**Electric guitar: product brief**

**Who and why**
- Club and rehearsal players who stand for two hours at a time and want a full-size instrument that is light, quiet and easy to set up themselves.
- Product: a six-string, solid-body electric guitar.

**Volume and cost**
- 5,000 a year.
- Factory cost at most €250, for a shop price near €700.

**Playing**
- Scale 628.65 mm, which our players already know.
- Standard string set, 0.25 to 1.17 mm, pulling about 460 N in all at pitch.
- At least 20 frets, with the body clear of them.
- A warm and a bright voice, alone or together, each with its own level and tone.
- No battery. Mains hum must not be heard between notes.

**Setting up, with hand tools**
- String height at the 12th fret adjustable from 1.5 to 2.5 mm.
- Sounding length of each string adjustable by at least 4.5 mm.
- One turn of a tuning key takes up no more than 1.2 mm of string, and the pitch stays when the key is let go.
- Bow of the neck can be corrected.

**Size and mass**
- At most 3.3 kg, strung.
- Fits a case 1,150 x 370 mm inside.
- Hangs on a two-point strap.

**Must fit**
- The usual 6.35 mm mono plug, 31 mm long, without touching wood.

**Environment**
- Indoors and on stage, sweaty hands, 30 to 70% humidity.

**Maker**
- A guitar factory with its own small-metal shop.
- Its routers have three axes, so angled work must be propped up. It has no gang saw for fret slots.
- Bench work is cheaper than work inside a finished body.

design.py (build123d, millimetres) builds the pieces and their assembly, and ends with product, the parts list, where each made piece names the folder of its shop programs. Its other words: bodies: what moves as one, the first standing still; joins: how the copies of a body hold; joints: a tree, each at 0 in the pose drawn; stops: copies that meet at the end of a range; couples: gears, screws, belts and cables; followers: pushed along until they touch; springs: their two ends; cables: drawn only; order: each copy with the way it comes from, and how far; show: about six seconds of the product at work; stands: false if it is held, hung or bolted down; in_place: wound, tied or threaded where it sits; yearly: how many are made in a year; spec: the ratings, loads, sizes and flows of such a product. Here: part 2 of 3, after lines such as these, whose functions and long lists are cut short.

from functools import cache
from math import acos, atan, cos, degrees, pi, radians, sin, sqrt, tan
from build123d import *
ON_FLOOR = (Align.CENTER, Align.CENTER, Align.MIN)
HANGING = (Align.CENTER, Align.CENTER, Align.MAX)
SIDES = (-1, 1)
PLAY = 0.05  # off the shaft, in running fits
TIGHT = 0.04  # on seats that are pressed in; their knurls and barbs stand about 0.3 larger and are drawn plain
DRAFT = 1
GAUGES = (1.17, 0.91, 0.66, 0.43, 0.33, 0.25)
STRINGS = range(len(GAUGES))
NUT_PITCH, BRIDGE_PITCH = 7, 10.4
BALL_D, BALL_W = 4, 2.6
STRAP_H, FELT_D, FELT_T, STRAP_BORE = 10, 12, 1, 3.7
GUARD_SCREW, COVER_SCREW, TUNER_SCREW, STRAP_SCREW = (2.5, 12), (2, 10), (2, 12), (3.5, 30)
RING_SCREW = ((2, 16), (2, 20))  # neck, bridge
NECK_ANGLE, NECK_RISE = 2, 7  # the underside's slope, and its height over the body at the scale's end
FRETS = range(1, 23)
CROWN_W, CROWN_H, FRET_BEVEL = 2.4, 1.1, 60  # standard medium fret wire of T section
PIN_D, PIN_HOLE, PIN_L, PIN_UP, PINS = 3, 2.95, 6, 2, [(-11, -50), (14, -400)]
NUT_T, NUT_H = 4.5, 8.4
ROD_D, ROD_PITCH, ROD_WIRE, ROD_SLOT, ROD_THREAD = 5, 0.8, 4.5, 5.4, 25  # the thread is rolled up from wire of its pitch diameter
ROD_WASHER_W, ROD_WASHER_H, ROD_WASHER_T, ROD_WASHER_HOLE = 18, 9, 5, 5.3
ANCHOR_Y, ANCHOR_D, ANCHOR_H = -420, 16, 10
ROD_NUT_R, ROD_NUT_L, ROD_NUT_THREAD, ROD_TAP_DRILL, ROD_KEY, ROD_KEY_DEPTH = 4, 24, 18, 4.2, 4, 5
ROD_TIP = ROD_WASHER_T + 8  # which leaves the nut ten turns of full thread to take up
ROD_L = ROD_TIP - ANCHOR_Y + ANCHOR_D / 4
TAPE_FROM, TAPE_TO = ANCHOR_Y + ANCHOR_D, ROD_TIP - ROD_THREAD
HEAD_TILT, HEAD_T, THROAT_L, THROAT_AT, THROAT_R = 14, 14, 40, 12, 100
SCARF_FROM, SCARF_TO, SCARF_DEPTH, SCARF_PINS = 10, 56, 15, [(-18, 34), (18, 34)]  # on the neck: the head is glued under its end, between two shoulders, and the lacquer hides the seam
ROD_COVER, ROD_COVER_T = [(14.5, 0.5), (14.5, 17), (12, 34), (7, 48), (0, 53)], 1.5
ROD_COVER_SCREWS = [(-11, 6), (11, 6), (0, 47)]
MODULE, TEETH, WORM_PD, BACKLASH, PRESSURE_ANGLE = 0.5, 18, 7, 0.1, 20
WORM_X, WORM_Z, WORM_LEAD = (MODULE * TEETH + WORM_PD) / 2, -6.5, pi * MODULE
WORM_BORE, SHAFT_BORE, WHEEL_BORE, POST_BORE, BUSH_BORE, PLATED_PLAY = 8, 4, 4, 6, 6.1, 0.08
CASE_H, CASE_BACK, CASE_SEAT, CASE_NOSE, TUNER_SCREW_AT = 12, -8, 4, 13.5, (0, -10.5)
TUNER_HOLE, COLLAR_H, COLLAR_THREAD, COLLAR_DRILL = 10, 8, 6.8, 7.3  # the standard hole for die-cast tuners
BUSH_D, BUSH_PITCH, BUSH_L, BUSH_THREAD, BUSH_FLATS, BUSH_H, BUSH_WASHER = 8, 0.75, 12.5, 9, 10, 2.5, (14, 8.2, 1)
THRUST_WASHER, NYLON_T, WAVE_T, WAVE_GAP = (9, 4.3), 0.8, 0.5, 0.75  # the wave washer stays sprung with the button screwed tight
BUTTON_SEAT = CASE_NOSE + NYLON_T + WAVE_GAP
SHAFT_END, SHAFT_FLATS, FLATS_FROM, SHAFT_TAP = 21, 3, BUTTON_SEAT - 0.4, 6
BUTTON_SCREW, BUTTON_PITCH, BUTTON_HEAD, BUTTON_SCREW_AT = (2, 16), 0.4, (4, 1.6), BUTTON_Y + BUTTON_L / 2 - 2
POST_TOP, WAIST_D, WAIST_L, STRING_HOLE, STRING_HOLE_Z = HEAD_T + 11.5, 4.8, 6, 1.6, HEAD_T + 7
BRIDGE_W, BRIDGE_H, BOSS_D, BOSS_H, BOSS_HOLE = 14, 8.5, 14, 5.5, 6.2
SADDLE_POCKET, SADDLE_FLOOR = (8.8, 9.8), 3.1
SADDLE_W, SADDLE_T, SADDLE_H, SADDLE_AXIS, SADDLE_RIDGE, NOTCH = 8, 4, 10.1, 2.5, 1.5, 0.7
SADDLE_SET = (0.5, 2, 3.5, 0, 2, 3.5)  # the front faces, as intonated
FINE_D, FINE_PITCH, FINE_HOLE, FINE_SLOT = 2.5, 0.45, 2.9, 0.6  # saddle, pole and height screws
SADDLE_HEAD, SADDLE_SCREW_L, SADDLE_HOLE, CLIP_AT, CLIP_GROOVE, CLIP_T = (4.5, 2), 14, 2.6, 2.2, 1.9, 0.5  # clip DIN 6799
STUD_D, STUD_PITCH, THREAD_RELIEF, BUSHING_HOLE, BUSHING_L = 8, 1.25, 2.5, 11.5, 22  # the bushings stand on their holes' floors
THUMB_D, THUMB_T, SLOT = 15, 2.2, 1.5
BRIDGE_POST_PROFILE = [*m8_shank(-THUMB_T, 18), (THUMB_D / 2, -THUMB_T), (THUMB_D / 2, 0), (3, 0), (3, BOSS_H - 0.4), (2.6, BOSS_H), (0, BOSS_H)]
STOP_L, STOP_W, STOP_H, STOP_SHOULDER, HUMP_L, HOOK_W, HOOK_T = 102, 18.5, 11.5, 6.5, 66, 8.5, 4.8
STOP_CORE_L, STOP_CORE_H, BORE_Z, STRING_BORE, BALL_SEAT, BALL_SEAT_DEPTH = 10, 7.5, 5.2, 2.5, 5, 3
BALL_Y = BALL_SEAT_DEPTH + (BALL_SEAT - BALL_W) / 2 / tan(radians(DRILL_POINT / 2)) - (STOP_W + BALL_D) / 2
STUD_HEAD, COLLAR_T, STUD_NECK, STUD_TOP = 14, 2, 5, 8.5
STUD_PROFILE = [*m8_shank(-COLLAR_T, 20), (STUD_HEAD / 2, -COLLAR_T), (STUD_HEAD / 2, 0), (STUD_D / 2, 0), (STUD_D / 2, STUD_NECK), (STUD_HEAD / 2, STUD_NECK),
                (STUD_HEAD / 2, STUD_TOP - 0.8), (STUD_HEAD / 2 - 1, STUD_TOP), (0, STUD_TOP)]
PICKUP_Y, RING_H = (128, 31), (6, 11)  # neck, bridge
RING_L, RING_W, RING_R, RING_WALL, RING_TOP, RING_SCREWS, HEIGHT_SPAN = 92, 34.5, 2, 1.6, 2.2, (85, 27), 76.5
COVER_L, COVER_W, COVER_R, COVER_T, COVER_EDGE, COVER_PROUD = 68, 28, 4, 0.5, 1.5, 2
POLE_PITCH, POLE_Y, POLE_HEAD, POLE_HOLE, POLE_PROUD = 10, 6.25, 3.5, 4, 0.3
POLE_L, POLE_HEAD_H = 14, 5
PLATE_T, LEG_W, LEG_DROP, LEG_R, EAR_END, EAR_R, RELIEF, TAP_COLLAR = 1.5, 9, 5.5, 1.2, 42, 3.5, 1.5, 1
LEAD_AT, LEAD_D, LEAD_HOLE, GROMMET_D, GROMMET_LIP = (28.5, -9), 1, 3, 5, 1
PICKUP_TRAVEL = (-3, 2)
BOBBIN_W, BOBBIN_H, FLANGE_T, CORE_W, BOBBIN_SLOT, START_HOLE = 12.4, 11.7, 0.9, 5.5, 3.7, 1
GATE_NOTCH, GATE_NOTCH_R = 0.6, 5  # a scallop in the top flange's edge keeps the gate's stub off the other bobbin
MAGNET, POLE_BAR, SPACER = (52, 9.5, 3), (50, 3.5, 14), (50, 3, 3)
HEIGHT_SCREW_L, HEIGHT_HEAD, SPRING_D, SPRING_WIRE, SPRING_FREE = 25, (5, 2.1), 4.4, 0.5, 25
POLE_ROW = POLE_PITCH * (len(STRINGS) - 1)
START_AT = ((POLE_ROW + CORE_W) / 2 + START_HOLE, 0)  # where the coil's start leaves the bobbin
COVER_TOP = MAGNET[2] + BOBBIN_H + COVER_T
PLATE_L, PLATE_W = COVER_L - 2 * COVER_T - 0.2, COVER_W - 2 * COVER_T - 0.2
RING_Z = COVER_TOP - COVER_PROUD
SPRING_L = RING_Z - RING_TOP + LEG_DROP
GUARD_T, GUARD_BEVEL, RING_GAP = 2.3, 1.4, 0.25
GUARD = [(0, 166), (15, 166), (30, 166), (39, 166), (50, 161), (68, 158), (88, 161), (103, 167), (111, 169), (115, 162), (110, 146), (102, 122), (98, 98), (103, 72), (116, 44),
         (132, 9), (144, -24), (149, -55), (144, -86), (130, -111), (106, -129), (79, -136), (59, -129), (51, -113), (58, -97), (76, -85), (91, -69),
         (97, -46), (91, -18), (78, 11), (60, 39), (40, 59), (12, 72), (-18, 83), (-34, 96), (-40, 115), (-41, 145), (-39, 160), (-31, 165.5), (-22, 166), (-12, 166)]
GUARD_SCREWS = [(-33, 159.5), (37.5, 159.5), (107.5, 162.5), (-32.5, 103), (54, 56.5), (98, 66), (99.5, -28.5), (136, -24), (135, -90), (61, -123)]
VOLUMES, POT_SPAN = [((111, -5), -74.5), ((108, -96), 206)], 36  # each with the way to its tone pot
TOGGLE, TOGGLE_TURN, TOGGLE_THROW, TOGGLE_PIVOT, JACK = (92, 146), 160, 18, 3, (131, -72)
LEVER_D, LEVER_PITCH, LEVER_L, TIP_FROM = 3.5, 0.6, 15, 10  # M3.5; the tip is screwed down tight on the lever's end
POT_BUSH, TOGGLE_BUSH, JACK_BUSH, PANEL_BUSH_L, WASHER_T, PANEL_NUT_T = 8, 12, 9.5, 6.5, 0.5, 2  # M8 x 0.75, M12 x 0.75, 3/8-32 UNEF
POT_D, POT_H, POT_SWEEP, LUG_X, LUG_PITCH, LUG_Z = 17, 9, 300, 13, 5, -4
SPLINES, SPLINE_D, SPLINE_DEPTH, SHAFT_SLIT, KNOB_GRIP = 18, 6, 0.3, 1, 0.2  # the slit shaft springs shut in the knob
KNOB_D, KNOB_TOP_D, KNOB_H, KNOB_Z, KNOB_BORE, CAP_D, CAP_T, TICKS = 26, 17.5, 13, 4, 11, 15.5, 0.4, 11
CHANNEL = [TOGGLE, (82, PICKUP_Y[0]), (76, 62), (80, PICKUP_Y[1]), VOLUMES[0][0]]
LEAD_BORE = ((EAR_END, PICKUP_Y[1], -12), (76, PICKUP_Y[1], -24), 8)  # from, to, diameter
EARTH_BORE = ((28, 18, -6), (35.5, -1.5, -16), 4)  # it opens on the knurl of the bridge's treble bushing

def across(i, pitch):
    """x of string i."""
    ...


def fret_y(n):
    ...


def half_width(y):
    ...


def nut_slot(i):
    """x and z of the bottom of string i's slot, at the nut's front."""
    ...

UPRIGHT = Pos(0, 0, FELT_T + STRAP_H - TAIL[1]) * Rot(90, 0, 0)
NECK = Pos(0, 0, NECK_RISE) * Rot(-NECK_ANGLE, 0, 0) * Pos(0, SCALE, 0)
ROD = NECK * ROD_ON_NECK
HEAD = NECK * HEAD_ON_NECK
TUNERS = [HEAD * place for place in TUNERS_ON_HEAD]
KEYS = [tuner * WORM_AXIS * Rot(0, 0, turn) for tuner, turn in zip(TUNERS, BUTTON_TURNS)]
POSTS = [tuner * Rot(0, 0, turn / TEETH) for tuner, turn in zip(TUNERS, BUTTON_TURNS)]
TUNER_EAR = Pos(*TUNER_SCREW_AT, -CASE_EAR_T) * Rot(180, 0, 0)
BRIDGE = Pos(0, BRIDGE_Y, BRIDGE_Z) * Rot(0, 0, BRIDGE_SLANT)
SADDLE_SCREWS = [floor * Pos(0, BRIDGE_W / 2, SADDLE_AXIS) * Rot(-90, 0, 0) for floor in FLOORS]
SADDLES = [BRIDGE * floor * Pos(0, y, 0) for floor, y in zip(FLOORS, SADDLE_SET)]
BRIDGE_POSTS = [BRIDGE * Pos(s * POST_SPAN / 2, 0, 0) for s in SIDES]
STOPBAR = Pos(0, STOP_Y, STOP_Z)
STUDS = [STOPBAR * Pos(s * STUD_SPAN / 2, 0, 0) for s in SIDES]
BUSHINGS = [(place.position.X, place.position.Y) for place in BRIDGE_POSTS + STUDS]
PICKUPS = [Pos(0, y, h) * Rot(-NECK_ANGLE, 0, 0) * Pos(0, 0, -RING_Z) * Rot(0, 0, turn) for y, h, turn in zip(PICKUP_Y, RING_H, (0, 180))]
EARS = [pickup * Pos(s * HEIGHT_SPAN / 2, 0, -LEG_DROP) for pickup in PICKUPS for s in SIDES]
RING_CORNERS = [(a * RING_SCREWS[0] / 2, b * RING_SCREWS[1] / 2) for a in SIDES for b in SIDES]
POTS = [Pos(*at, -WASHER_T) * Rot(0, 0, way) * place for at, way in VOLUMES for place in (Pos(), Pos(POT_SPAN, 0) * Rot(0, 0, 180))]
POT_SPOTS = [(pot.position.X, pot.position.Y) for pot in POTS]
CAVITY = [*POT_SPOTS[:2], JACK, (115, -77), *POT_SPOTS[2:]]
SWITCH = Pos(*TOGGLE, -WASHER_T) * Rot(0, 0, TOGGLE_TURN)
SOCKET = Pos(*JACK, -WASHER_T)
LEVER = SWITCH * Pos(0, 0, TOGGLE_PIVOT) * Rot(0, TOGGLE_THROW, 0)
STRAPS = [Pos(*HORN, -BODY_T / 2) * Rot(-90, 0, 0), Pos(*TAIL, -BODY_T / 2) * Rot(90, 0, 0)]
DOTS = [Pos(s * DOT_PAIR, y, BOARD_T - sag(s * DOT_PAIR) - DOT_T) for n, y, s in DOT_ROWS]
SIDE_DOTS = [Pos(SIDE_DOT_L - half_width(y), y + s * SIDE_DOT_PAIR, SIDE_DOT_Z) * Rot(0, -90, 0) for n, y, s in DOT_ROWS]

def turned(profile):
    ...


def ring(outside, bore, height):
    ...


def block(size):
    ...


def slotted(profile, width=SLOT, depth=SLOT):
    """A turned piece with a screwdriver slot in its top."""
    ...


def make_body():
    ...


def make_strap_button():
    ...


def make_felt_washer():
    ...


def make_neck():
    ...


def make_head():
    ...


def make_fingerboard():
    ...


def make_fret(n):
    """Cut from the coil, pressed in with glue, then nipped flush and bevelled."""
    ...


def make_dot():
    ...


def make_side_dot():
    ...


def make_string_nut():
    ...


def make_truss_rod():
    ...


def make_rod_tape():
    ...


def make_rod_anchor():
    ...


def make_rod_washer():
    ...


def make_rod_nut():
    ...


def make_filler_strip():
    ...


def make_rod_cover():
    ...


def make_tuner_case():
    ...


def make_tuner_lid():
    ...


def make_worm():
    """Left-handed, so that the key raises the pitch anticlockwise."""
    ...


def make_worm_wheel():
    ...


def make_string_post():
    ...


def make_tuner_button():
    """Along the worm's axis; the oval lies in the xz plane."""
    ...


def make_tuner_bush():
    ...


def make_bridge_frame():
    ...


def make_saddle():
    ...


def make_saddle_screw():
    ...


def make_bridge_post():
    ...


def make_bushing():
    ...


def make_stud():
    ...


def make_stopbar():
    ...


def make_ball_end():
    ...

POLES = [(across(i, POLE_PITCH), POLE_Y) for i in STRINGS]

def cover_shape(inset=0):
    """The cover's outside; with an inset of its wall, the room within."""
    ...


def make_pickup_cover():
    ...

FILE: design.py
def baseplate_flat():
    """The plate between its legs' bends, with the reliefs beside them."""
    bend = PLATE_T + LEG_R
    with BuildSketch() as flat:
        RectangleRounded(PLATE_L, PLATE_W, COVER_R - COVER_T)
        with GridLocations(PLATE_L, LEG_W + RELIEF, 2, 2):
            SlotOverall(2 * (bend + RELIEF), RELIEF, mode=Mode.SUBTRACT)
        with GridLocations(PLATE_L, 1, 2, 1):
            Rectangle(2 * bend, LEG_W + RELIEF, mode=Mode.SUBTRACT)
    return flat.sketch

def make_baseplate():
    t = PLATE_T
    with BuildPart() as plate:
        extrude(baseplate_flat(), t, dir=(0, 0, -1))
        with BuildSketch(Plane.XZ):
            with BuildLine():
                leg = [((PLATE_L - t) / 2, -t / 2), ((PLATE_L - t) / 2, -LEG_DROP - t / 2), (EAR_END, -LEG_DROP - t / 2)]
                FilletPolyline(*[(-x, z) for x, z in reversed(leg)], *leg, radius=LEG_R + t / 2)
            trace(line_width=t)
        extrude(amount=LEG_W / 2, both=True)
        fillet([e for e in plate.edges().filter_by(Axis.Z) if abs(e.center().X) > EAR_END - 0.1], EAR_R)
        with Locations(*[(x, y, -t) for x, y in POLES], *[(s * HEIGHT_SPAN / 2, 0, -LEG_DROP - t) for s in SIDES]):
            Cylinder((FINE_D + t) / 2, TAP_COLLAR, align=HANGING)
            Hole(FINE_D / 2)
        with Locations(LEAD_AT):
            Hole(LEAD_HOLE / 2)
    return plate.part


def make_grommet():
    bore, neck, lip, under = LEAD_D / 2, LEAD_HOLE / 2, GROMMET_D / 2, -PLATE_T - GROMMET_LIP
    return turned([(bore, under), (lip, under), (lip, -PLATE_T), (neck, -PLATE_T), (neck, 0), (lip, 0), (lip, GROMMET_LIP), (bore, GROMMET_LIP)])


def make_bobbin():
    with BuildPart() as bobbin:
        rows = ((0, BOBBIN_W), (FLANGE_T - 0.08, BOBBIN_W), (FLANGE_T, CORE_W))
        for z, width in (*rows, *[(BOBBIN_H - z, width) for z, width in reversed(rows)]):
            with BuildSketch(Plane.XY.offset(z)):
                SlotCenterToCenter(POLE_ROW, width)
        loft(ruled=True)
        with BuildSketch(Plane.XY.offset(BOBBIN_H)):
            SlotCenterToCenter(POLE_ROW, BOBBIN_SLOT)
        extrude(amount=-BOBBIN_H, taper=-DRAFT / 2, mode=Mode.SUBTRACT)
        with Locations(START_AT):
            Hole(START_HOLE / 2, FLANGE_T)
        with Locations((0, BOBBIN_W / 2 - GATE_NOTCH + GATE_NOTCH_R, BOBBIN_H)):
            Hole(GATE_NOTCH_R, FLANGE_T)
    return bobbin.part


def make_coil():
    with BuildPart() as coil:
        with BuildSketch(Plane.XY.offset(FLANGE_T)):
            SlotCenterToCenter(POLE_ROW, BOBBIN_W - 0.2)
            SlotCenterToCenter(POLE_ROW, CORE_W, mode=Mode.SUBTRACT)
        extrude(amount=BOBBIN_H - 2 * FLANGE_T)
    return coil.part


def make_potting_wax():
    # The hot wax soaks the whole pickup; only what sets round the bobbins is drawn
    with BuildPart() as wax:
        add(cover_shape(COVER_T))
        split(bisect_by=Plane.XY.offset(MAGNET[2]), keep=Keep.TOP)
        with BuildSketch(), GridLocations(1, 2 * POLE_Y, 1, 2):
            SlotCenterToCenter(POLE_ROW, BOBBIN_W + 2 * PLAY)
        extrude(amount=COVER_TOP, mode=Mode.SUBTRACT)
    return wax.part


def make_pole_bar():
    return block(POLE_BAR)


def make_spacer():
    return block(SPACER)


def make_magnet():
    return block(MAGNET)


def make_pole_screw():
    return slotted([(0, -POLE_L), (FINE_D / 2, -POLE_L), (FINE_D / 2, 0), (POLE_HEAD / 2, 0), (POLE_HEAD / 2, POLE_HEAD_H - 0.4), (1, POLE_HEAD_H), (0, POLE_HEAD_H)], FINE_SLOT, 1)


def make_height_spring():
    return ring(SPRING_D, SPRING_D - 2 * SPRING_WIRE, SPRING_L)


def ring_top(height, y):
    return height - y * tan(radians(NECK_ANGLE))

def make_ring(height):
    top, d = Plane(Pos(0, 0, height) * Rot(-NECK_ANGLE, 0, 0)), RING_SCREW[0][0]
    with BuildPart() as hollow:
        with BuildSketch():
            Rectangle(RING_L - 2 * RING_WALL, RING_W - 2 * RING_WALL)
        extrude(amount=height, taper=DRAFT)
        with BuildSketch(), GridLocations(RING_L, RING_W, 2, 2):  # screw bosses in the corners
            RectangleRounded(RING_L - RING_SCREWS[0] + 4.6, RING_W - RING_SCREWS[1] + 4.6, 2.3)
        extrude(amount=height, taper=-DRAFT, mode=Mode.SUBTRACT)
        split(bisect_by=top.offset(-RING_TOP), keep=Keep.BOTTOM)
    with BuildPart() as frame:
        with BuildSketch():
            RectangleRounded(RING_L, RING_W, RING_R)
        extrude(amount=height + 1, taper=DRAFT)
        split(bisect_by=top, keep=Keep.BOTTOM)
        fillet(frame.faces().sort_by(Axis.Z)[-1].edges(), 0.6)
        add(hollow.part, mode=Mode.SUBTRACT)
        with BuildSketch():
            RectangleRounded(COVER_L + 0.8, COVER_W + 0.8, COVER_R + 0.4)
        extrude(amount=height + 1, mode=Mode.SUBTRACT)
        with GridLocations(HEIGHT_SPAN, 1, 2, 1):
            Hole(FINE_HOLE / 2)
        with Locations(*RING_CORNERS):
            Cone(d / 2 + 0.3, d / 2 + 0.15, height, align=ON_FLOOR, mode=Mode.SUBTRACT)
        with Locations(*[(x, y, ring_top(height, y)) for x, y in RING_CORNERS]):
            CounterSinkHole(d / 2 + 0.15, d, counter_sink_angle=90)
    return frame.part


def make_neck_ring():
    return make_ring(RING_H[0])


def make_bridge_ring():
    return make_ring(RING_H[1])


# Pickguard and controls
PANEL_HOLES = [(POT_SPOTS, POT_BUSH + 0.2), ([TOGGLE], TOGGLE_BUSH + 0.5), ([JACK], JACK_BUSH + 0.2)]


def guard_outline():
    with BuildSketch() as sketch:
        with BuildLine():
            Spline(*GUARD, periodic=True)
        make_face()
    return sketch.sketch


def ring_notch():
    with BuildSketch() as sketch:
        with Locations((0, PICKUP_Y[0])):
            RectangleRounded(RING_L + 2 * RING_GAP, RING_W + 2 * RING_GAP, RING_R + RING_GAP)
    return sketch.sketch


def make_pickguard():
    d = GUARD_SCREW[0]
    with BuildPart() as guard:
        extrude(guard_outline(), GUARD_T, dir=(0, 0, 1))
        chamfer(guard.edges().group_by(Axis.Z)[-1], GUARD_BEVEL)
        extrude(ring_notch(), GUARD_T, mode=Mode.SUBTRACT)
        for spots, hole in PANEL_HOLES:
            with Locations(*spots):
                Hole(hole / 2)
        with Locations(*[(x, y, GUARD_T) for x, y in GUARD_SCREWS]):
            CounterSinkHole(d / 2 + 0.15, d, counter_sink_angle=90)
    return guard.part


def splines(d=SPLINE_D):
    """The standard 6 mm shaft of 18 splines."""
    with BuildSketch() as sketch:
        Polygon(*[Vector(d / 2 - SPLINE_DEPTH * (k % 2), 0).rotate(Axis.Z, 180 * k / SPLINES) for k in range(2 * SPLINES)], align=None)
    return sketch.sketch


def make_knob():
    r, top, seat, skirt = KNOB_D / 2, KNOB_TOP_D / 2, CAP_D / 2 + 0.15, (KNOB_TOP_D / 2 + 0.7, 4.8)
    slope = degrees(atan((skirt[1] - 1.5) / (r - skirt[0])))
    with BuildPart() as knob:
        add(turned([(0, 3.5), (4.5, 3.5), (4.7, KNOB_BORE), (top - 1.8, KNOB_BORE), (top - 1.3, 3.5), (r - 2, 0), (r, 0), (r - 0.05, 1.5), skirt,
                    (top, KNOB_H - 0.4), (top - 0.4, KNOB_H), (seat, KNOB_H), (seat, KNOB_H - CAP_T), (0, KNOB_H - CAP_T)]))
        with BuildSketch(Plane.XY.offset(KNOB_BORE)):
            add(splines(SPLINE_D - KNOB_GRIP - 2 * TIGHT))
        extrude(amount=-KNOB_BORE, taper=-0.6 * DRAFT, mode=Mode.SUBTRACT)
        with PolarLocations(0, TICKS, 0, POT_SWEEP, endpoint=True), Locations(Pos(r, 0, 1.5 - 0.4) * Rot(0, slope, 0) * Rot(45, 0, 0)):
            Box(3, 1, 1, align=(Align.MAX, Align.MIN, Align.MIN), mode=Mode.SUBTRACT)
    return knob.part


def make_knob_cap():
    return turned([(0, 0), (CAP_D / 2, 0), (CAP_D / 2, CAP_T), (0, CAP_T)])


def make_pot():
    with BuildPart() as pot:
        Cylinder(POT_D / 2, POT_H, align=HANGING)
        add(ring(POT_BUSH, SPLINE_D, PANEL_BUSH_L))
        with Locations((LUG_X - 5.5, 0, LUG_Z)):
            Box(5, 14, 1.2)
        with Locations(*[(LUG_X, k * LUG_PITCH, LUG_Z) for k in (-1, 0, 1)]):
            Box(4.5, 2.5, 0.5, align=(Align.MAX, Align.CENTER, Align.CENTER))
            Cylinder(1.25, 0.5)
            Cylinder(0.35, 0.5, mode=Mode.SUBTRACT)
    return pot.part


def make_pot_shaft():
    with BuildPart() as shaft:
        Cylinder((SPLINE_D - PLAY) / 2, 7, align=ON_FLOOR)
        with BuildSketch(Plane.XY.offset(7)):
            add(splines())
        extrude(amount=KNOB_Z + KNOB_BORE - 7)
        with Locations((0, 0, 7)):
            Box(SHAFT_SLIT, 2 * SPLINE_D, KNOB_BORE, align=ON_FLOOR, mode=Mode.SUBTRACT)
    return shaft.part


def make_capacitor():
    with BuildPart() as capacitor:
        with Locations((0, 0, -7)):
            Box(POT_SPAN - 2 * LUG_X + 3, 4, 8, align=HANGING)
        fillet(capacitor.edges(), 1.2)
        with GridLocations(POT_SPAN - 2 * LUG_X, 1, 2, 1):
            Cylinder(0.3, 9, align=HANGING)
            with Locations((0, 0, -0.25)):  # solder under the lugs
                Cone(0.3, 1.25, 1, align=HANGING)
    return capacitor.part


TOGGLE_LUGS = [(x, 0, -23) for x in (-7, 0, 7)] + [(0, 5, -23)]  # neck, out, bridge, ground
JACK_LUGS = [(-6, 6, -12), (-6, -6, -12)]  # tip, sleeve


def make_toggle():
    with BuildPart() as switch:
        Box(19, 13, 19, align=HANGING)
        add(turned([(2.6, 0), (TOGGLE_BUSH / 2, 0), (TOGGLE_BUSH / 2, PANEL_BUSH_L), (4, PANEL_BUSH_L), (2.6, TOGGLE_PIVOT + 0.5)]))
        with Locations(*TOGGLE_LUGS):
            Box(2.5, 0.5, 4, align=ON_FLOOR)
    return switch.part


def make_toggle_lever():
    with BuildPart() as lever:
        Sphere(2.55)
        Cylinder(LEVER_D / 2, LEVER_L, align=ON_FLOOR)
    return lever.part


def make_toggle_tip():
    with BuildPart() as tip:
        add(turned([(LEVER_D / 2, TIP_FROM), (2.5, TIP_FROM), (3.3, 22), (0, 22), (0, LEVER_L), (LEVER_D / 2, LEVER_L)]))
        fillet(tip.edges().sort_by(Axis.Z)[-1], 2.8)
    return tip.part


def make_jack():
    """For the 6.35 mm mono plug."""
    with BuildPart() as jack:
        add(turned([(3.2, PANEL_BUSH_L), (3.2, -4), (9.5, -4), (9.5, 0), (JACK_BUSH / 2, 0), (JACK_BUSH / 2, PANEL_BUSH_L)]))
        with BuildSketch(Plane.XZ):
            Polygon((8.5, -3), (8.5, -15), (2, -20), (5, -24), (5.4, -23.7), (2.7, -20.1), (9, -15.2), (9, -3), align=None)
        extrude(amount=2.5, both=True)
        with Locations(*JACK_LUGS):
            Box(2.5, 0.5, 9, align=ON_FLOOR)
    return jack.part


def make_panel_nut(thread, flats):
    with BuildPart() as nut:
        with BuildSketch():
            RegularPolygon(flats / 2, 6, major_radius=False)
            Circle(thread / 2, mode=Mode.SUBTRACT)
        extrude(amount=PANEL_NUT_T)
    return nut.part


def make_panel_washer(thread, outside):
    return ring(outside, thread + 0.2, WASHER_T)


# Standard parts
def make_wood_screw(d, length):
    with BuildPart() as screw:
        add(turned([(0, -length), (0.1, -length), (d / 2, 1.2 * d - length), (d / 2, -d / 2), (d, 0), (0, 0)]))
        for turn in (0, 90):
            Box(d, d / 5, d / 3, rotation=(0, 0, turn), align=HANGING, mode=Mode.SUBTRACT)
    return screw.part


def make_pan_screw(d, length, head, high):
    with BuildPart() as screw:
        add(turned([(0, -length), (d / 2, -length), (d / 2, 0), (head / 2, 0), (head / 2, 0.45 * high), (0.3 * head, high), (0, high)]))
        with Locations((0, 0, high)):
            for turn in (0, 90):
                Box(d, d / 5, high / 2, rotation=(0, 0, turn), align=HANGING, mode=Mode.SUBTRACT)
    return screw.part


def make_clip():
    with BuildPart() as clip:
        add(ring(4.5, CLIP_GROOVE, CLIP_T))
        Box(4, 1.6, 2, align=(Align.MIN, Align.CENTER, Align.CENTER), mode=Mode.SUBTRACT)
    return clip.part


def make_board_pin():
    return turned([(0, 0), (PIN_D / 2, 0), (PIN_D / 2, PIN_L), (0, PIN_L)])


def copies(piece, places):
    return [UPRIGHT * place * piece for place in places]


if __name__ == "__main__":
    def fret(n):
        return UPRIGHT * NECK * Pos(0, fret_y(n), 0) * make_fret(n)

    def ring_screws(k):
        return copies(make_wood_screw(*RING_SCREW[k]), [Pos(x, PICKUP_Y[k] + y, ring_top(RING_H[k], y)) for x, y in RING_CORNERS])

    on_rod = ROD * Rot(-90, 0, 0)
    bobbins = [pickup * Pos(0, s * POLE_Y, MAGNET[2]) for pickup in PICKUPS for s in (1, -1)]
    washer_z, nut_z = Pos(0, 0, GUARD_T + WASHER_T), Pos(0, 0, GUARD_T + 2 * WASHER_T)
    assembly = Compound(children=[
        UPRIGHT * make_body(),  # Body-1
        UPRIGHT * NECK * make_neck(),  # Neck-1
        UPRIGHT * HEAD * make_head(),  # Head-1
        *copies(make_board_pin(), [NECK * Pos(x, y, -SCARF_DEPTH - PIN_L / 2) for x, y in SCARF_PINS]),  # Scarf pin
        UPRIGHT * on_rod * Pos(0, 0, ROD_TIP - ROD_L) * make_truss_rod(),  # Truss rod-1
        UPRIGHT * on_rod * Pos(0, 0, TAPE_FROM) * make_rod_tape(),  # Rod tape-1
        UPRIGHT * ROD * Pos(0, ANCHOR_Y) * make_rod_anchor(),  # Rod anchor-1
        UPRIGHT * ROD * Pos(0, ROD_WASHER_T / 2) * make_rod_washer(),  # Rod washer-1
        UPRIGHT * on_rod * Pos(0, 0, ROD_WASHER_T) * make_rod_nut(),  # Rod nut-1
        UPRIGHT * ROD * make_filler_strip(),  # Filler strip-1
        *copies(make_board_pin(), [NECK * Pos(x, y, PIN_UP - PIN_L) for x, y in PINS]),  # Board pin
        UPRIGHT * NECK * make_fingerboard(),  # Fingerboard-1
        *copies(make_dot(), [NECK * place for place in DOTS]),  # Dot
        *copies(make_side_dot(), [NECK * place for place in SIDE_DOTS]),  # Side dot
        fret(1),  # Fret 1-1
        fret(2),  # Fret 2-1
        fret(3),  # Fret 3-1
        fret(4),  # Fret 4-1
        fret(5),  # Fret 5-1
        fret(6),  # Fret 6-1
        fret(7),  # Fret 7-1
        fret(8),  # Fret 8-1
        fret(9),  # Fret 9-1
        fret(10),  # Fret 10-1
        fret(11),  # Fret 11-1
        fret(12),  # Fret 12-1
        fret(13),  # Fret 13-1
        fret(14),  # Fret 14-1
        fret(15),  # Fret 15-1
        fret(16),  # Fret 16-1
        fret(17),  # Fret 17-1
        fret(18),  # Fret 18-1
        fret(19),  # Fret 19-1
        fret(20),  # Fret 20-1
        fret(21),  # Fret 21-1
        fret(22),  # Fret 22-1
        UPRIGHT * NECK * make_string_nut(),  # String nut-1
        UPRIGHT * HEAD * make_rod_cover(),  # Rod cover-1
        *copies(make_wood_screw(*COVER_SCREW), [HEAD * Pos(x, y, ROD_COVER_T) for x, y in ROD_COVER_SCREWS]),  # Cover screw
        *copies(make_tuner_case(), TUNERS),  # Tuner case
        *copies(make_tuner_lid(), [tuner * Pos(0, 0, -CASE_H) for tuner in TUNERS]),  # Tuner lid
        *copies(make_worm(), KEYS),  # Worm
        *copies(ring(*THRUST_WASHER, NYLON_T), [key * Pos(0, 0, CASE_NOSE) for key in KEYS]),  # Thrust washer
        *copies(ring(*THRUST_WASHER, WAVE_T), [key * Pos(0, 0, BUTTON_SEAT - (WAVE_GAP + WAVE_T) / 2) for key in KEYS]),  # Wave washer
        *copies(make_tuner_button(), KEYS),  # Tuner button
        *copies(make_pan_screw(*BUTTON_SCREW, *BUTTON_HEAD), [key * Pos(0, 0, BUTTON_SCREW_AT) for key in KEYS]),  # Button screw
        *copies(make_worm_wheel(), POSTS),  # Worm wheel
        *copies(make_string_post(), POSTS),  # String post
        *copies(ring(*BUSH_WASHER), [tuner * Pos(0, 0, HEAD_T) for tuner in TUNERS]),  # Tuner washer
        *copies(make_tuner_bush(), [tuner * Pos(0, 0, HEAD_T + BUSH_WASHER[2]) for tuner in TUNERS]),  # Tuner bush
        *copies(make_wood_screw(*TUNER_SCREW), [tuner * TUNER_EAR for tuner in TUNERS]),  # Tuner screw
        *copies(make_bushing(), [Pos(*at) for at in BUSHINGS]),  # Bushing
        *copies(make_bridge_post(), [post * Rot(0, 0, 45) for post in BRIDGE_POSTS]),  # Bridge post
        UPRIGHT * BRIDGE * make_bridge_frame(),  # Bridge frame-1
        *copies(make_saddle(), SADDLES),  # Saddle
        *copies(make_saddle_screw(), [BRIDGE * place for place in SADDLE_SCREWS]),  # Saddle screw
        *copies(make_clip(), [BRIDGE * place * Pos(0, 0, -CLIP_AT - CLIP_T) * Rot(0, 0, 90) for place in SADDLE_SCREWS]),  # Clip
        *copies(make_stud(), [stud * Rot(0, 0, turn) for stud, turn in zip(STUDS, (50, 20))]),  # Stud
        UPRIGHT * STOPBAR * make_stopbar(),  # Stopbar-1
        *copies(make_ball_end(), [STOPBAR * Pos(across(i, BRIDGE_PITCH) - BALL_W / 2, BALL_Y, BORE_Z) * Rot(0, 90, 0) for i in STRINGS]),  # Ball end
        *copies(make_baseplate(), PICKUPS),  # Baseplate
        *copies(make_grommet(), [pickup * Pos(*LEAD_AT) for pickup in PICKUPS]),  # Grommet
        *copies(make_pole_screw(), [pickup * Pos(x, y, COVER_TOP + POLE_PROUD - POLE_HEAD_H) * Rot(0, 0, s * 45) for pickup in PICKUPS for (x, y), s in zip(POLES, SIDES * 3)]),  # Pole screw
        *copies(make_magnet(), [pickup * Pos(0, POLE_Y - (FINE_D + MAGNET[1]) / 2) for pickup in PICKUPS]),  # Magnet
        *copies(make_spacer(), [pickup * Pos(0, s * (POLE_Y + (POLE_BAR[1] + SPACER[1]) / 2)) for pickup in PICKUPS for s in SIDES]),  # Spacer
        *copies(make_pole_bar(), [pickup * Pos(0, -POLE_Y) for pickup in PICKUPS]),  # Pole bar
        *copies(make_bobbin(), bobbins),  # Bobbin
        *copies(make_coil(), bobbins),  # Coil
        *copies(make_pickup_cover(), PICKUPS),  # Pickup cover
        *copies(make_potting_wax(), PICKUPS),  # Potting wax
        *copies(make_height_spring(), EARS),  # Height spring
        *copies(make_pan_screw(FINE_D, HEIGHT_SCREW_L, *HEIGHT_HEAD), [ear * Pos(0, 0, LEG_DROP + RING_Z) for ear in EARS]),  # Height screw
        UPRIGHT * Pos(0, PICKUP_Y[0]) * make_neck_ring(),  # Neck ring-1
        UPRIGHT * Pos(0, PICKUP_Y[1]) * make_bridge_ring(),  # Bridge ring-1
        *ring_screws(0),  # Neck ring screw
        *ring_screws(1),  # Bridge ring screw
        UPRIGHT * make_pickguard(),  # Pickguard-1
        *copies(make_wood_screw(*GUARD_SCREW), [Pos(x, y, GUARD_T) for x, y in GUARD_SCREWS]),  # Guard screw
        *copies(make_pot(), POTS),  # Pot
        *copies(make_pot_shaft(), POTS),  # Pot shaft
        *copies(make_panel_washer(POT_BUSH, 14), POTS),  # Pot lock washer
        *copies(make_panel_washer(POT_BUSH, 14), [pot * washer_z for pot in POTS]),  # Pot washer
        *copies(make_panel_nut(POT_BUSH, 11), [pot * nut_z for pot in POTS]),  # Pot nut
        *copies(make_knob(), [pot * Pos(0, 0, KNOB_Z) for pot in POTS]),  # Knob
        *copies(make_knob_cap(), [pot * Pos(0, 0, KNOB_Z + KNOB_H - CAP_T) for pot in POTS]),  # Knob cap
        *copies(make_capacitor(), [pot * Pos(POT_SPAN / 2, LUG_PITCH, LUG_Z) for pot in POTS[::2]]),  # Capacitor
        UPRIGHT * SWITCH * make_toggle(),  # Toggle-1
        UPRIGHT * LEVER * make_toggle_lever(),  # Toggle lever-1
        UPRIGHT * LEVER * make_toggle_tip(),  # Toggle tip-1
        UPRIGHT * SWITCH * make_panel_washer(TOGGLE_BUSH, 17),  # Toggle lock washer-1
        UPRIGHT * SWITCH * washer_z * make_panel_washer(TOGGLE_BUSH, 17),  # Toggle washer-1

        UPRIGHT * SWITCH * nut_z * make_panel_nut(TOGGLE_BUSH, 14),  # Toggle nut-1
        UPRIGHT * SOCKET * make_jack(),  # Jack-1
        UPRIGHT * SOCKET * make_panel_washer(JACK_BUSH, 17),  # Jack lock washer-1
        UPRIGHT * SOCKET * washer_z * make_panel_washer(JACK_BUSH, 14.5),  # Jack washer-1
        UPRIGHT * SOCKET * nut_z * make_panel_nut(JACK_BUSH, 12),  # Jack nut-1
        *copies(make_felt_washer(), STRAPS),  # Felt washer
        *copies(make_strap_button(), [place * Pos(0, 0, FELT_T) for place in STRAPS]),  # Strap button
        *copies(make_wood_screw(*STRAP_SCREW), [place * Pos(0, 0, FELT_T + STRAP_H) for place in STRAPS]),  # Strap screw
    ])


def spot(place, *xyz):
    """A point of a place, in the standing guitar."""
    return list((UPRIGHT * place * Pos(*xyz or (0, 0, 0))).position)


def way(place, *xyz):
    return list(Vector(spot(place, *xyz)) - Vector(spot(place)))


def named(piece, *numbers):
    return [f"{piece}-{n}" for n in numbers]


def several(piece, count, first=1):
    return named(piece, *range(first, first + count))


def put(names, place, direction, travel, **more):
    return {"put": [names] if isinstance(names, str) else names, "from": way(place, *direction), "travel": travel, **more}


def cable(d, finish, bend, *points):
    """Straight runs between (body, point), with short bends at the corners."""
    through = []
    for (a, p), (b, q) in zip(points, points[1:]):
        run = Vector(q) - Vector(p)
        step = run.normalized() * min(bend, run.length / 3)
        through += [[a, list(Vector(p) + step * bool(through)), list(run.normalized())], [b, list(Vector(q) - step * (q != points[-1][1])), list(run.normalized())]]
    return {"d": d, "finish": finish, "through": through}


def string(i):
    """From the ball end over saddle and nut to the post."""
    # One turn of the two to five on the post is drawn
    x, (nut, slot), r, coil = across(i, BRIDGE_PITCH), nut_slot(i), GAUGES[i] / 2, (WAIST_D + GAUGES[i]) / 2
    turns = [("frame", spot(TUNERS[i] * Rot(0, 0, 45 * k - 90), coil, 0, STRING_HOLE_Z - 1.2 + 0.15 * k)) for k in range(9)]
    return cable(GAUGES[i], "nickel steel", 0.8, ("frame", spot(STOPBAR, x, BALL_Y + BALL_D / 2, BORE_Z)), ("frame", spot(STOPBAR, x, STOP_W / 2, BORE_Z + STRING_BORE / 2 - r)),
                 (f"saddle {i + 1}", spot(SADDLES[i], 0, -0.6, SADDLE_H - NOTCH + r * sqrt(2))), ("frame", spot(NECK, nut, 0, slot + r)),
                 ("frame", spot(NECK, nut, NUT_T, slot + r - NUT_T * tan(radians(HEAD_TILT / 2)))), *turns, (f"post {i + 1}", spot(TUNERS[i], 0, 0, STRING_HOLE_Z)))


def wire(colour, *points, d=1.2):
    return cable(d, f"{colour} plastic", 3, *[p if isinstance(p, tuple) else ("frame", p) for p in points])


def lug(pot, k):
    return spot(POTS[pot], LUG_X, k * LUG_PITCH, LUG_Z)


def can(pot, y=0):
    return spot(POTS[pot], 4, y, -POT_H)


def low(depth, *points):
    return [spot(Pos(), x, y, -depth) for x, y in points]


def pickup_wires(k, route, volume):
    """Coils in series; the screw coil's start is the signal, and the other's goes to the baseplate and the braid."""
    # The lead is one braided cable, drawn as two wires; the braid's solder to the baseplate takes its pull
    def at(*xyz):
        return PICKUP_BODIES[k], spot(PICKUPS[k], *xyz)

    end, z = (POLE_ROW + BOBBIN_W - 0.2) / 2, MAGNET[2] + FLANGE_T + 1
    return [wire("white", at(-end, POLE_Y, z), at(-end - 1, 0, z), at(-end, -POLE_Y, z), d=0.6),
            wire("black", at(end, -POLE_Y, z), at(end + 1, -POLE_Y - 1, z - 2), at(end + 1, -POLE_Y - 1, 0), d=0.6),
            wire("red", at(end, POLE_Y, z), at(end + 1, POLE_Y, z - 3), at(end - 2, 0, 1.5), at(*LEAD_AT, 1.5), at(*LEAD_AT, -4), *route(0), spot(POTS[volume], LUG_X, LUG_PITCH, -14), lug(volume, 1), d=LEAD_D),
            wire("grey", at(LEAD_AT[0] - 4, LEAD_AT[1], -PLATE_T), at(LEAD_AT[0] - 4, LEAD_AT[1], -4), *route(1.3), can(volume))]


def neck_route(drop):
    return low(12 + drop, (30, PICKUP_Y[0] - 5.5), (EAR_END + 1, PICKUP_Y[0] - 5.5)) + low(18 + drop, (EAR_END + 4, PICKUP_Y[0]), *CHANNEL[1:])


def bridge_route(drop):
    start, end = (Vector(point) - (0, 0, drop) for point in LEAD_BORE[:2])
    bore = [spot(FLAT, *point) for point in (start + (end - start) / 10, end)]
    return low(12 + drop, (0, PICKUP_Y[1]), (26, PICKUP_Y[1])) + low(16 + drop, (39, PICKUP_Y[1])) + bore + low(24 + drop, *CAVITY[:2], *CAVITY[3:5])


FLAT, UP, DOWN = Pos(), (0, 0, 1), (0, 0, -1)
SIX, FOUR, TWO = range(1, 7), range(1, 5), (1, 2)
PICKUP_BODIES = ("neck pickup", "bridge pickup")
RINGS = ("Neck ring-1", "Bridge ring-1")
FRET_COPIES = [f"Fret {n}-1" for n in FRETS]
LACQUER, BLACK, WHITE = "#1c171a paint", "black plastic", "#eef0f2 plastic"
MADE = {
    "Body": ("mahogany", LACQUER), "Neck": ("mahogany", LACQUER), "Head": ("mahogany", LACQUER), "Fingerboard": ("rosewood", "rosewood"), "Filler strip": ("maple", "maple"),
    "Truss rod": ("mild steel S235", "steel"), "Rod anchor": ("mild steel S235", "steel"), "Rod washer": ("mild steel S235", "zinc steel"), "Rod nut": ("brass C360", "brass"),
    "Rod cover": ("ABS", BLACK), "Dot": ("ABS", WHITE), "Side dot": ("ABS", WHITE), "String nut": ("ABS", WHITE), "Pickguard": ("PVC", WHITE),
    "Tuner lid": ("steel DC01", "nickel"), "Tuner case": ("zinc", "nickel"), "Tuner button": ("zinc", "nickel"), "Tuner bush": ("brass C360", "nickel"),
    "Worm": ("free-cutting steel 11SMnPb30", "nickel"), "Worm wheel": ("brass C360", "brass"), "String post": ("free-cutting steel 11SMnPb30", "nickel"),
    "Bridge frame": ("zinc", "nickel"), "Saddle": ("zinc", "nickel"), "Saddle screw": ("cold-heading steel C10C", "nickel"), "Bridge post": ("brass C360", "nickel"),
    "Bushing": ("brass C360", "nickel"), "Stopbar": ("zinc", "nickel"), "Stud": ("free-cutting steel 11SMnPb30", "nickel"),
    "Baseplate": ("nickel silver", "nickel silver"), "Pickup cover": ("nickel silver", "nickel"), "Bobbin": ("PBT-GF30", BLACK), "Spacer": ("phenolic laminate", BLACK),
    "Pole bar": ("mild steel S235", "zinc steel"), "Height spring": ("spring steel", "steel"), "Neck ring": ("ABS", BLACK), "Bridge ring": ("ABS", BLACK),
    "Knob": ("ABS", BLACK), "Knob cap": ("aluminium 1050-H14", "aluminium"), "Strap button": ("brass C360", "nickel"), "Felt washer": ("felt", "black felt")}


def thread(male, d, pitch, start, end):
    return {"male": male, "d": d, "pitch": pitch, "from": start if isinstance(start, list) else [0, 0, start], "to": end if isinstance(end, list) else [0, 0, end]}


def panel_fittings(name, d, pitch, size):
    return {f"{name} nut": {"bought": f"panel nut {size}", "finish": "nickel", "material": "brass", "threads": [thread(False, d, pitch, 0, PANEL_NUT_T)]},
            f"{name} washer": {"bought": f"panel washer {size}", "finish": "nickel", "material": "steel"},
            f"{name} lock washer": {"bought": f"toothed lock washer {size}", "finish": "zinc steel", "material": "steel"}}  # drawn without teeth


POT_UNIT = {"bought": "potentiometer 17 mm, 500 kohm log, M8 bush, 6 mm shaft of 18 splines", "finish": "zinc steel", "material": "steel"}
TOGGLE_UNIT = {"bought": "three-way pickup selector toggle switch, M12 bush", "finish": "nickel", "material": "steel"}
pieces = {
    **{name: {"folder": name.lower().replace(" ", "_"), "material": material, "finish": finish} for name, (material, finish) in MADE.items()},
    **{name: {"bought": f"WOOD {d}x{length}", "finish": "nickel"} for name, (d, length) in
       {"Guard screw": GUARD_SCREW, "Neck ring screw": RING_SCREW[0], "Bridge ring screw": RING_SCREW[1],
        "Cover screw": COVER_SCREW, "Tuner screw": TUNER_SCREW, "Strap screw": STRAP_SCREW}.items()},
    "Height screw": {"bought": f"ISO7045 M{FINE_D}x{HEIGHT_SCREW_L}", "finish": "nickel"},
    "Clip": {"bought": f"DIN6799 {CLIP_GROOVE}"},
    "Button screw": {"bought": "ISO7045 M{}x{}".format(*BUTTON_SCREW), "finish": "nickel"},
    "Thrust washer": {"bought": f"NYLON M{SHAFT_BORE}", "finish": WHITE},
    "Wave washer": {"bought": f"DIN137 M{SHAFT_BORE}"},
    "Tuner washer": {"bought": "plated washer {} x {} x {}".format(*BUSH_WASHER), "finish": "nickel", "material": "steel"},
    **{name: {"bought": f"ISO2338 {PIN_D}x{PIN_L}"} for name in ("Board pin", "Scarf pin")},
    **{f"Fret {n}": {"bought": f"fret wire {CROWN_W} x {CROWN_H} with barbed tang, {2 * half_width(fret_y(n)):.1f} long", "finish": "nickel silver", "material": "nickel silver"} for n in FRETS},
    "Rod tape": {"bought": "PVC tape 19 wide, wound on half-lapped", "finish": "blue plastic", "material": "PVC", "flexible": True},  # keeps the glue off the rod
    "Potting wax": {"bought": "potting wax, paraffin with beeswax", "finish": "#e6dcb4 plastic", "material": "wax", "grams": 3},
    "Ball end": {"bought": "ball end of a guitar string, set 0.25 to 1.17", "finish": "brass", "material": "brass"},
    "Pole screw": {"bought": f"slotted fillister pole screw M{FINE_D}x{POLE_L}", "finish": "nickel", "material": "steel", "threads": [thread(True, FINE_D, FINE_PITCH, 0, -POLE_L)]},
    "Magnet": {"bought": "alnico 5 bar magnet 52 x 9.5 x 3", "finish": "grey steel", "material": "steel"},
    "Grommet": {"bought": f"rubber grommet for a {LEAD_HOLE} mm hole", "finish": "black rubber", "material": "rubber"},
    "Coil": {"bought": "magnet wire 42 AWG, 5000 turns, 3.5 kohm, wrapped in paper tape", "finish": "copper", "material": "copper", "grams": 18},
    "Pot": {**POT_UNIT, "grams": 8, "threads": [thread(True, POT_BUSH, 0.75, 0, PANEL_BUSH_L)]},
    "Pot shaft": {**POT_UNIT, "grams": 2},
    "Toggle": {**TOGGLE_UNIT, "grams": 18, "threads": [thread(True, TOGGLE_BUSH, 0.75, 0, PANEL_BUSH_L)]},
    "Toggle lever": {**TOGGLE_UNIT, "threads": [thread(True, LEVER_D, LEVER_PITCH, TIP_FROM - 1, LEVER_L)]},
    "Toggle tip": {"bought": "toggle tip M3.5", "finish": BLACK, "material": "ABS", "threads": [thread(False, LEVER_D, LEVER_PITCH, TIP_FROM, LEVER_L)]},
    "Jack": {"bought": "open mono jack socket 6.35 mm, 3/8-32 bush", "finish": "nickel", "material": "steel", "threads": [thread(True, JACK_BUSH, 0.8, 0, PANEL_BUSH_L)]},
    "Capacitor": {"bought": "film capacitor 22 nF 100 V", "finish": "#2c7a4b plastic", "material": "PP", "grams": 0.6},
    **panel_fittings("Pot", POT_BUSH, 0.75, "M8x0.75"), **panel_fittings("Toggle", TOGGLE_BUSH, 0.75, "M12x0.75"), **panel_fittings("Jack", JACK_BUSH, 0.8, "3/8-32")}
for name, threads in {"Truss rod": [thread(True, ROD_D, ROD_PITCH, ROD_L - ROD_THREAD, ROD_L)], "Rod nut": [thread(False, ROD_D, ROD_PITCH, 0, ROD_NUT_THREAD)],
                      "Tuner case": [thread(False, BUSH_D, BUSH_PITCH, COLLAR_H - COLLAR_THREAD, COLLAR_H)], "Tuner bush": [thread(True, BUSH_D, BUSH_PITCH, -BUSH_L, BUSH_THREAD - BUSH_L)],
                      "Worm": [thread(False, BUTTON_SCREW[0], BUTTON_PITCH, SHAFT_END - SHAFT_TAP, SHAFT_END)],
                      "Bushing": [thread(False, STUD_D, STUD_PITCH, -BUSHING_L, 0)], "Stud": [thread(True, STUD_D, STUD_PITCH, STUD_PROFILE[0][1], -COLLAR_T - THREAD_RELIEF)],
                      "Bridge post": [thread(True, STUD_D, STUD_PITCH, BRIDGE_POST_PROFILE[0][1], -THUMB_T - THREAD_RELIEF)],
                      "Saddle screw": [thread(True, FINE_D, FINE_PITCH, -SADDLE_SCREW_L, -CLIP_AT - CLIP_T)],
                      "Saddle": [thread(False, FINE_D, FINE_PITCH, [0, 0, SADDLE_AXIS], [0, -SADDLE_T, SADDLE_AXIS])]}.items():
    pieces[name]["threads"] = threads
pieces["Tuner case"]["set"] = True

bodies = {"frame": ["Body-1"]}
joins, joints, couples, followers, stops, springs, tuner_steps, pickup_steps = ([] for _ in range(8))


def joint(name, kind, on, members, place, axis, **more):
    bodies[name] = members
    joints.append({"name": name, "type": kind, "on": on, "moves": name, "at": spot(place), "axis": way(place, *axis), **more})


# The strings' pull draws each worm away from its button; the button's screw takes that thrust, through the two washers to the case's nose
# Gear, journals and thrust faces are packed with lithium grease before the lid goes in
for n, tuner, key in zip(SIX, TUNERS, KEYS):
    on_shaft = [f"{piece}-{n}" for piece in ("Thrust washer", "Wave washer", "Tuner button", "Button screw")]
    joint(f"key {n}", "hinge", "frame", [f"Worm-{n}", *on_shaft], key, UP)
    joint(f"post {n}", "hinge", "frame", [f"String post-{n}", f"Worm wheel-{n}"], tuner, UP)
    couples.append({"follows": f"post {n}", "drive": f"key {n}", "ratio": 1 / TEETH, "between": [f"Worm wheel-{n}", f"Worm-{n}"]})
    joins += [[f"Worm wheel-{n}", f"String post-{n}", "press"], [f"Tuner case-{n}", f"Tuner lid-{n}", "stake"]]
    tuner_steps += [{"group": f"post {n}", "steps": [{"put": [f"String post-{n}"]}, put(f"Worm wheel-{n}", tuner, DOWN, 15)]},
                    {"group": f"tuner {n}", "steps": [{"put": [f"Tuner case-{n}"]}, put(f"@post {n}", tuner, DOWN, 40), put(f"Worm-{n}", key, DOWN, 30, lead=-WORM_LEAD, at=spot(key)),
                                                      *[put(name, key, UP, 20) for name in on_shaft], put(f"Tuner lid-{n}", tuner, DOWN, 10)]},
                    put(f"@tuner {n}", tuner, DOWN, 30)]

joint("rod nut", "screw", "frame", ["Rod nut-1"], ROD, (0, 1, 0), pitch=ROD_PITCH, range=[0, 360])
stops.append({"joint": "rod nut", "at": 0, "between": ["Rod nut-1", "Rod washer-1"]})

for n, place in zip(TWO, BRIDGE_POSTS):
    joint(f"thumbwheel {n}", "screw", "frame", [f"Bridge post-{n}"], place, UP, pitch=STUD_PITCH, range=[-720, 720])
# The bridge also tilts when the thumbwheels differ, and it is the strings, not a spring, that press it down on them
joint("bridge", "slide", "frame", ["Bridge frame-1"], BRIDGE, UP, range=[-2 * STUD_PITCH, 2 * STUD_PITCH])
followers.append({"joint": "bridge", "between": ["Bridge frame-1", *several("Bridge post", 2)], "toward": -1})
for n, screw, y in zip(SIX, SADDLE_SCREWS, SADDLE_SET):
    travel = [SADDLE_T - SADDLE_POCKET[1] / 2 - y, BRIDGE_W / 2 - CLIP_AT - CLIP_T - y]
    joint(f"saddle screw {n}", "hinge", "bridge", [f"Saddle screw-{n}", f"Clip-{n}"], BRIDGE * screw, UP, range=[-360 * t / FINE_PITCH for t in reversed(travel)])
    joint(f"saddle {n}", "slide", "bridge", [f"Saddle-{n}"], BRIDGE * screw, UP, range=travel)
    stops += [{"joint": f"saddle {n}", "at": at, "between": [f"Saddle-{n}", other]} for at, other in zip(travel, ("Bridge frame-1", f"Clip-{n}"))]
    couples.append({"follows": f"saddle {n}", "drive": f"saddle screw {n}", "ratio": -FINE_PITCH / 360, "between": [f"Saddle-{n}", f"Saddle screw-{n}"]})

for k, (name, pickup) in enumerate(zip(PICKUP_BODIES, PICKUPS)):
    n, pair = k + 1, (2 * k + 1, 2 * k + 2)
    joint(name, "slide", "frame", [f"{piece}-{n}" for piece in ("Baseplate", "Grommet", "Magnet", "Pole bar", "Pickup cover", "Potting wax")] + several("Pole screw", 6, 6 * k + 1)
          + named("Spacer", *pair) + named("Bobbin", *pair) + named("Coil", *pair), pickup, UP, range=list(PICKUP_TRAVEL))
    joins += [[f"Pickup cover-{n}", f"Baseplate-{n}", "solder"],  # one tack a side, with an iron
              [f"Pole bar-{n}", f"Magnet-{n}", "magnet"], [f"Magnet-{n}", f"Pole screw-{6 * k + 3}", "magnet"], *[[spacer, f"Baseplate-{n}", "glue"] for spacer in named("Spacer", *pair)]]
    for m in pair:
        ear = EARS[m - 1]
        joint(f"height screw {m}", "hinge", "frame", [f"Height screw-{m}"], ear, UP, range=[-360 * t / FINE_PITCH for t in reversed(PICKUP_TRAVEL)])
        springs.append({"copy": f"Height spring-{m}", "from": [name, spot(ear)], "to": ["frame", spot(ear, 0, 0, SPRING_L)]})
        joins.append([f"Coil-{m}", f"Bobbin-{m}", "linked"])
        pickup_steps.append({"group": f"coil {m}", "steps": [{"put": [f"Bobbin-{m}"]}, {"put": [f"Coil-{m}"], "in_place": "wound"}]})
    couples += [{"follows": name, "drive": f"height screw {pair[0]}", "ratio": -FINE_PITCH / 360, "between": [f"Baseplate-{n}", f"Height screw-{pair[0]}"]},
                {"follows": f"height screw {pair[1]}", "drive": name, "ratio": -360 / FINE_PITCH, "between": [f"Height screw-{pair[1]}", f"Baseplate-{n}"]}]
    pickup_steps.append({"group": name, "steps": [{"put": [f"Baseplate-{n}"]}] + [put(names, pickup, UP, 35) for names in (
        f"Grommet-{n}", named("Spacer", *pair), f"Magnet-{n}", several("Pole screw", 6, 6 * k + 1), f"@coil {pair[0]}", f"@coil {pair[1]}", f"Pole bar-{n}", f"Pickup cover-{n}")]
        + [{"put": [f"Potting wax-{n}"], "in_place": "poured"}] + [put(names, pickup, UP, 35) for names in (named("Height spring", *pair), RINGS[k], named("Height screw", *pair))]})

for n, pot in zip(FOUR, POTS):
    joint(f"knob {n}", "hinge", "frame", [f"Knob-{n}", f"Knob cap-{n}", f"Pot shaft-{n}"], pot, UP, range=[0, POT_SWEEP], holds_by=[f"Pot shaft-{n}", f"Pot-{n}"])
    joins += [[f"Knob-{n}", f"Pot shaft-{n}", "press"], [f"Knob cap-{n}", f"Knob-{n}", "glue"], [f"Capacitor-{(n + 1) // 2}", f"Pot-{n}", "solder"]]
joint("selector", "hinge", "frame", ["Toggle lever-1", "Toggle tip-1"], LEVER, (0, -1, 0), range=[0, 2 * TOGGLE_THROW], holds_by=["Toggle lever-1", "Toggle-1"])

product = {
    "name": "Electric guitar",
    "yearly": 5000,
    "pieces": pieces,
    "bodies": bodies,

    "joins": [["Neck-1", "Body-1", "glue"], ["Head-1", "Neck-1", "glue"], ["Fingerboard-1", "Neck-1", "glue"], ["Filler strip-1", "Neck-1", "glue"], ["String nut-1", "Neck-1", "glue"],
              ["Rod anchor-1", "Truss rod-1", "weld"],  # a plug weld in the anchor's hole, dressed flush
              ["Rod tape-1", "Truss rod-1", "linked"], *[[name, "Body-1", "press"] for name in several("Bushing", 4)],
              *[[name, "Fingerboard-1", "glue"] for name in FRET_COPIES + several("Dot", len(DOTS)) + several("Side dot", len(DOTS))], *joins],
    "joints": joints,  # the stopbar's studs and the pole screws are also set by hand, and stay by friction, the poles in their wax; they stand as set
    "couples": couples,
    "stops": stops,
    "followers": followers,
    "springs": springs,
    "cables": [
        *[string(i) for i in STRINGS], *pickup_wires(0, neck_route, 0), *pickup_wires(1, bridge_route, 2),
        # The three runs to the toggle are one screened cable, whose braid is drawn as the black wire beside them
        wire("white", lug(0, 0), spot(POTS[0], LUG_X, 0, -12), *low(13, *CHANNEL[:0:-1]), *low(26, CHANNEL[1]), spot(SWITCH, *TOGGLE_LUGS[0])),
        wire("white", lug(2, 0), spot(POTS[2], LUG_X, 0, -12), *low(14.5, CAVITY[4], CAVITY[3], *CAVITY[1::-1], *CHANNEL[-2:0:-1]), *low(26, CHANNEL[1]), spot(SWITCH, *TOGGLE_LUGS[2])),
        wire("yellow", spot(SWITCH, *TOGGLE_LUGS[1]), *low(26, TOGGLE, CHANNEL[1]), *low(22, *CHANNEL[2:], CAVITY[1]), spot(SOCKET, *JACK_LUGS[0])),
        wire("black", spot(SWITCH, *TOGGLE_LUGS[3]), *low(24.5, CHANNEL[1]), *low(16.5, *CHANNEL[2:]), can(0, 3)),
        *[wire("black", can(a, -3), spot(POTS[a], 4, -3, -22), spot(POTS[b], 4, 3, -22), can(b, 3)) for a, b in ((0, 1), (2, 3))],
        *[wire("black", spot(POTS[pot], -4, 0, -POT_H), spot(POTS[pot], -4, 0, -16), *low(16, CAVITY[3]), spot(SOCKET, *JACK_LUGS[1])) for pot in (1, 2)],
        *[wire("black", lug(pot, k), spot(POTS[pot], LUG_X - 2.5, k * LUG_PITCH, -POT_H - 2), spot(POTS[pot], 6, k * LUG_PITCH, -POT_H - 2), spot(POTS[pot], 6, k * LUG_PITCH, -POT_H))
          for pot, k in enumerate((-1, 0, -1, 0))],
        wire("black", spot(Pos(*BUSHINGS[1]), -2.3, 5.2, -15), spot(FLAT, *EARTH_BORE[0]), *low(11, (24, 22)), *bridge_route(2.6)[1:6], can(0, -5))],
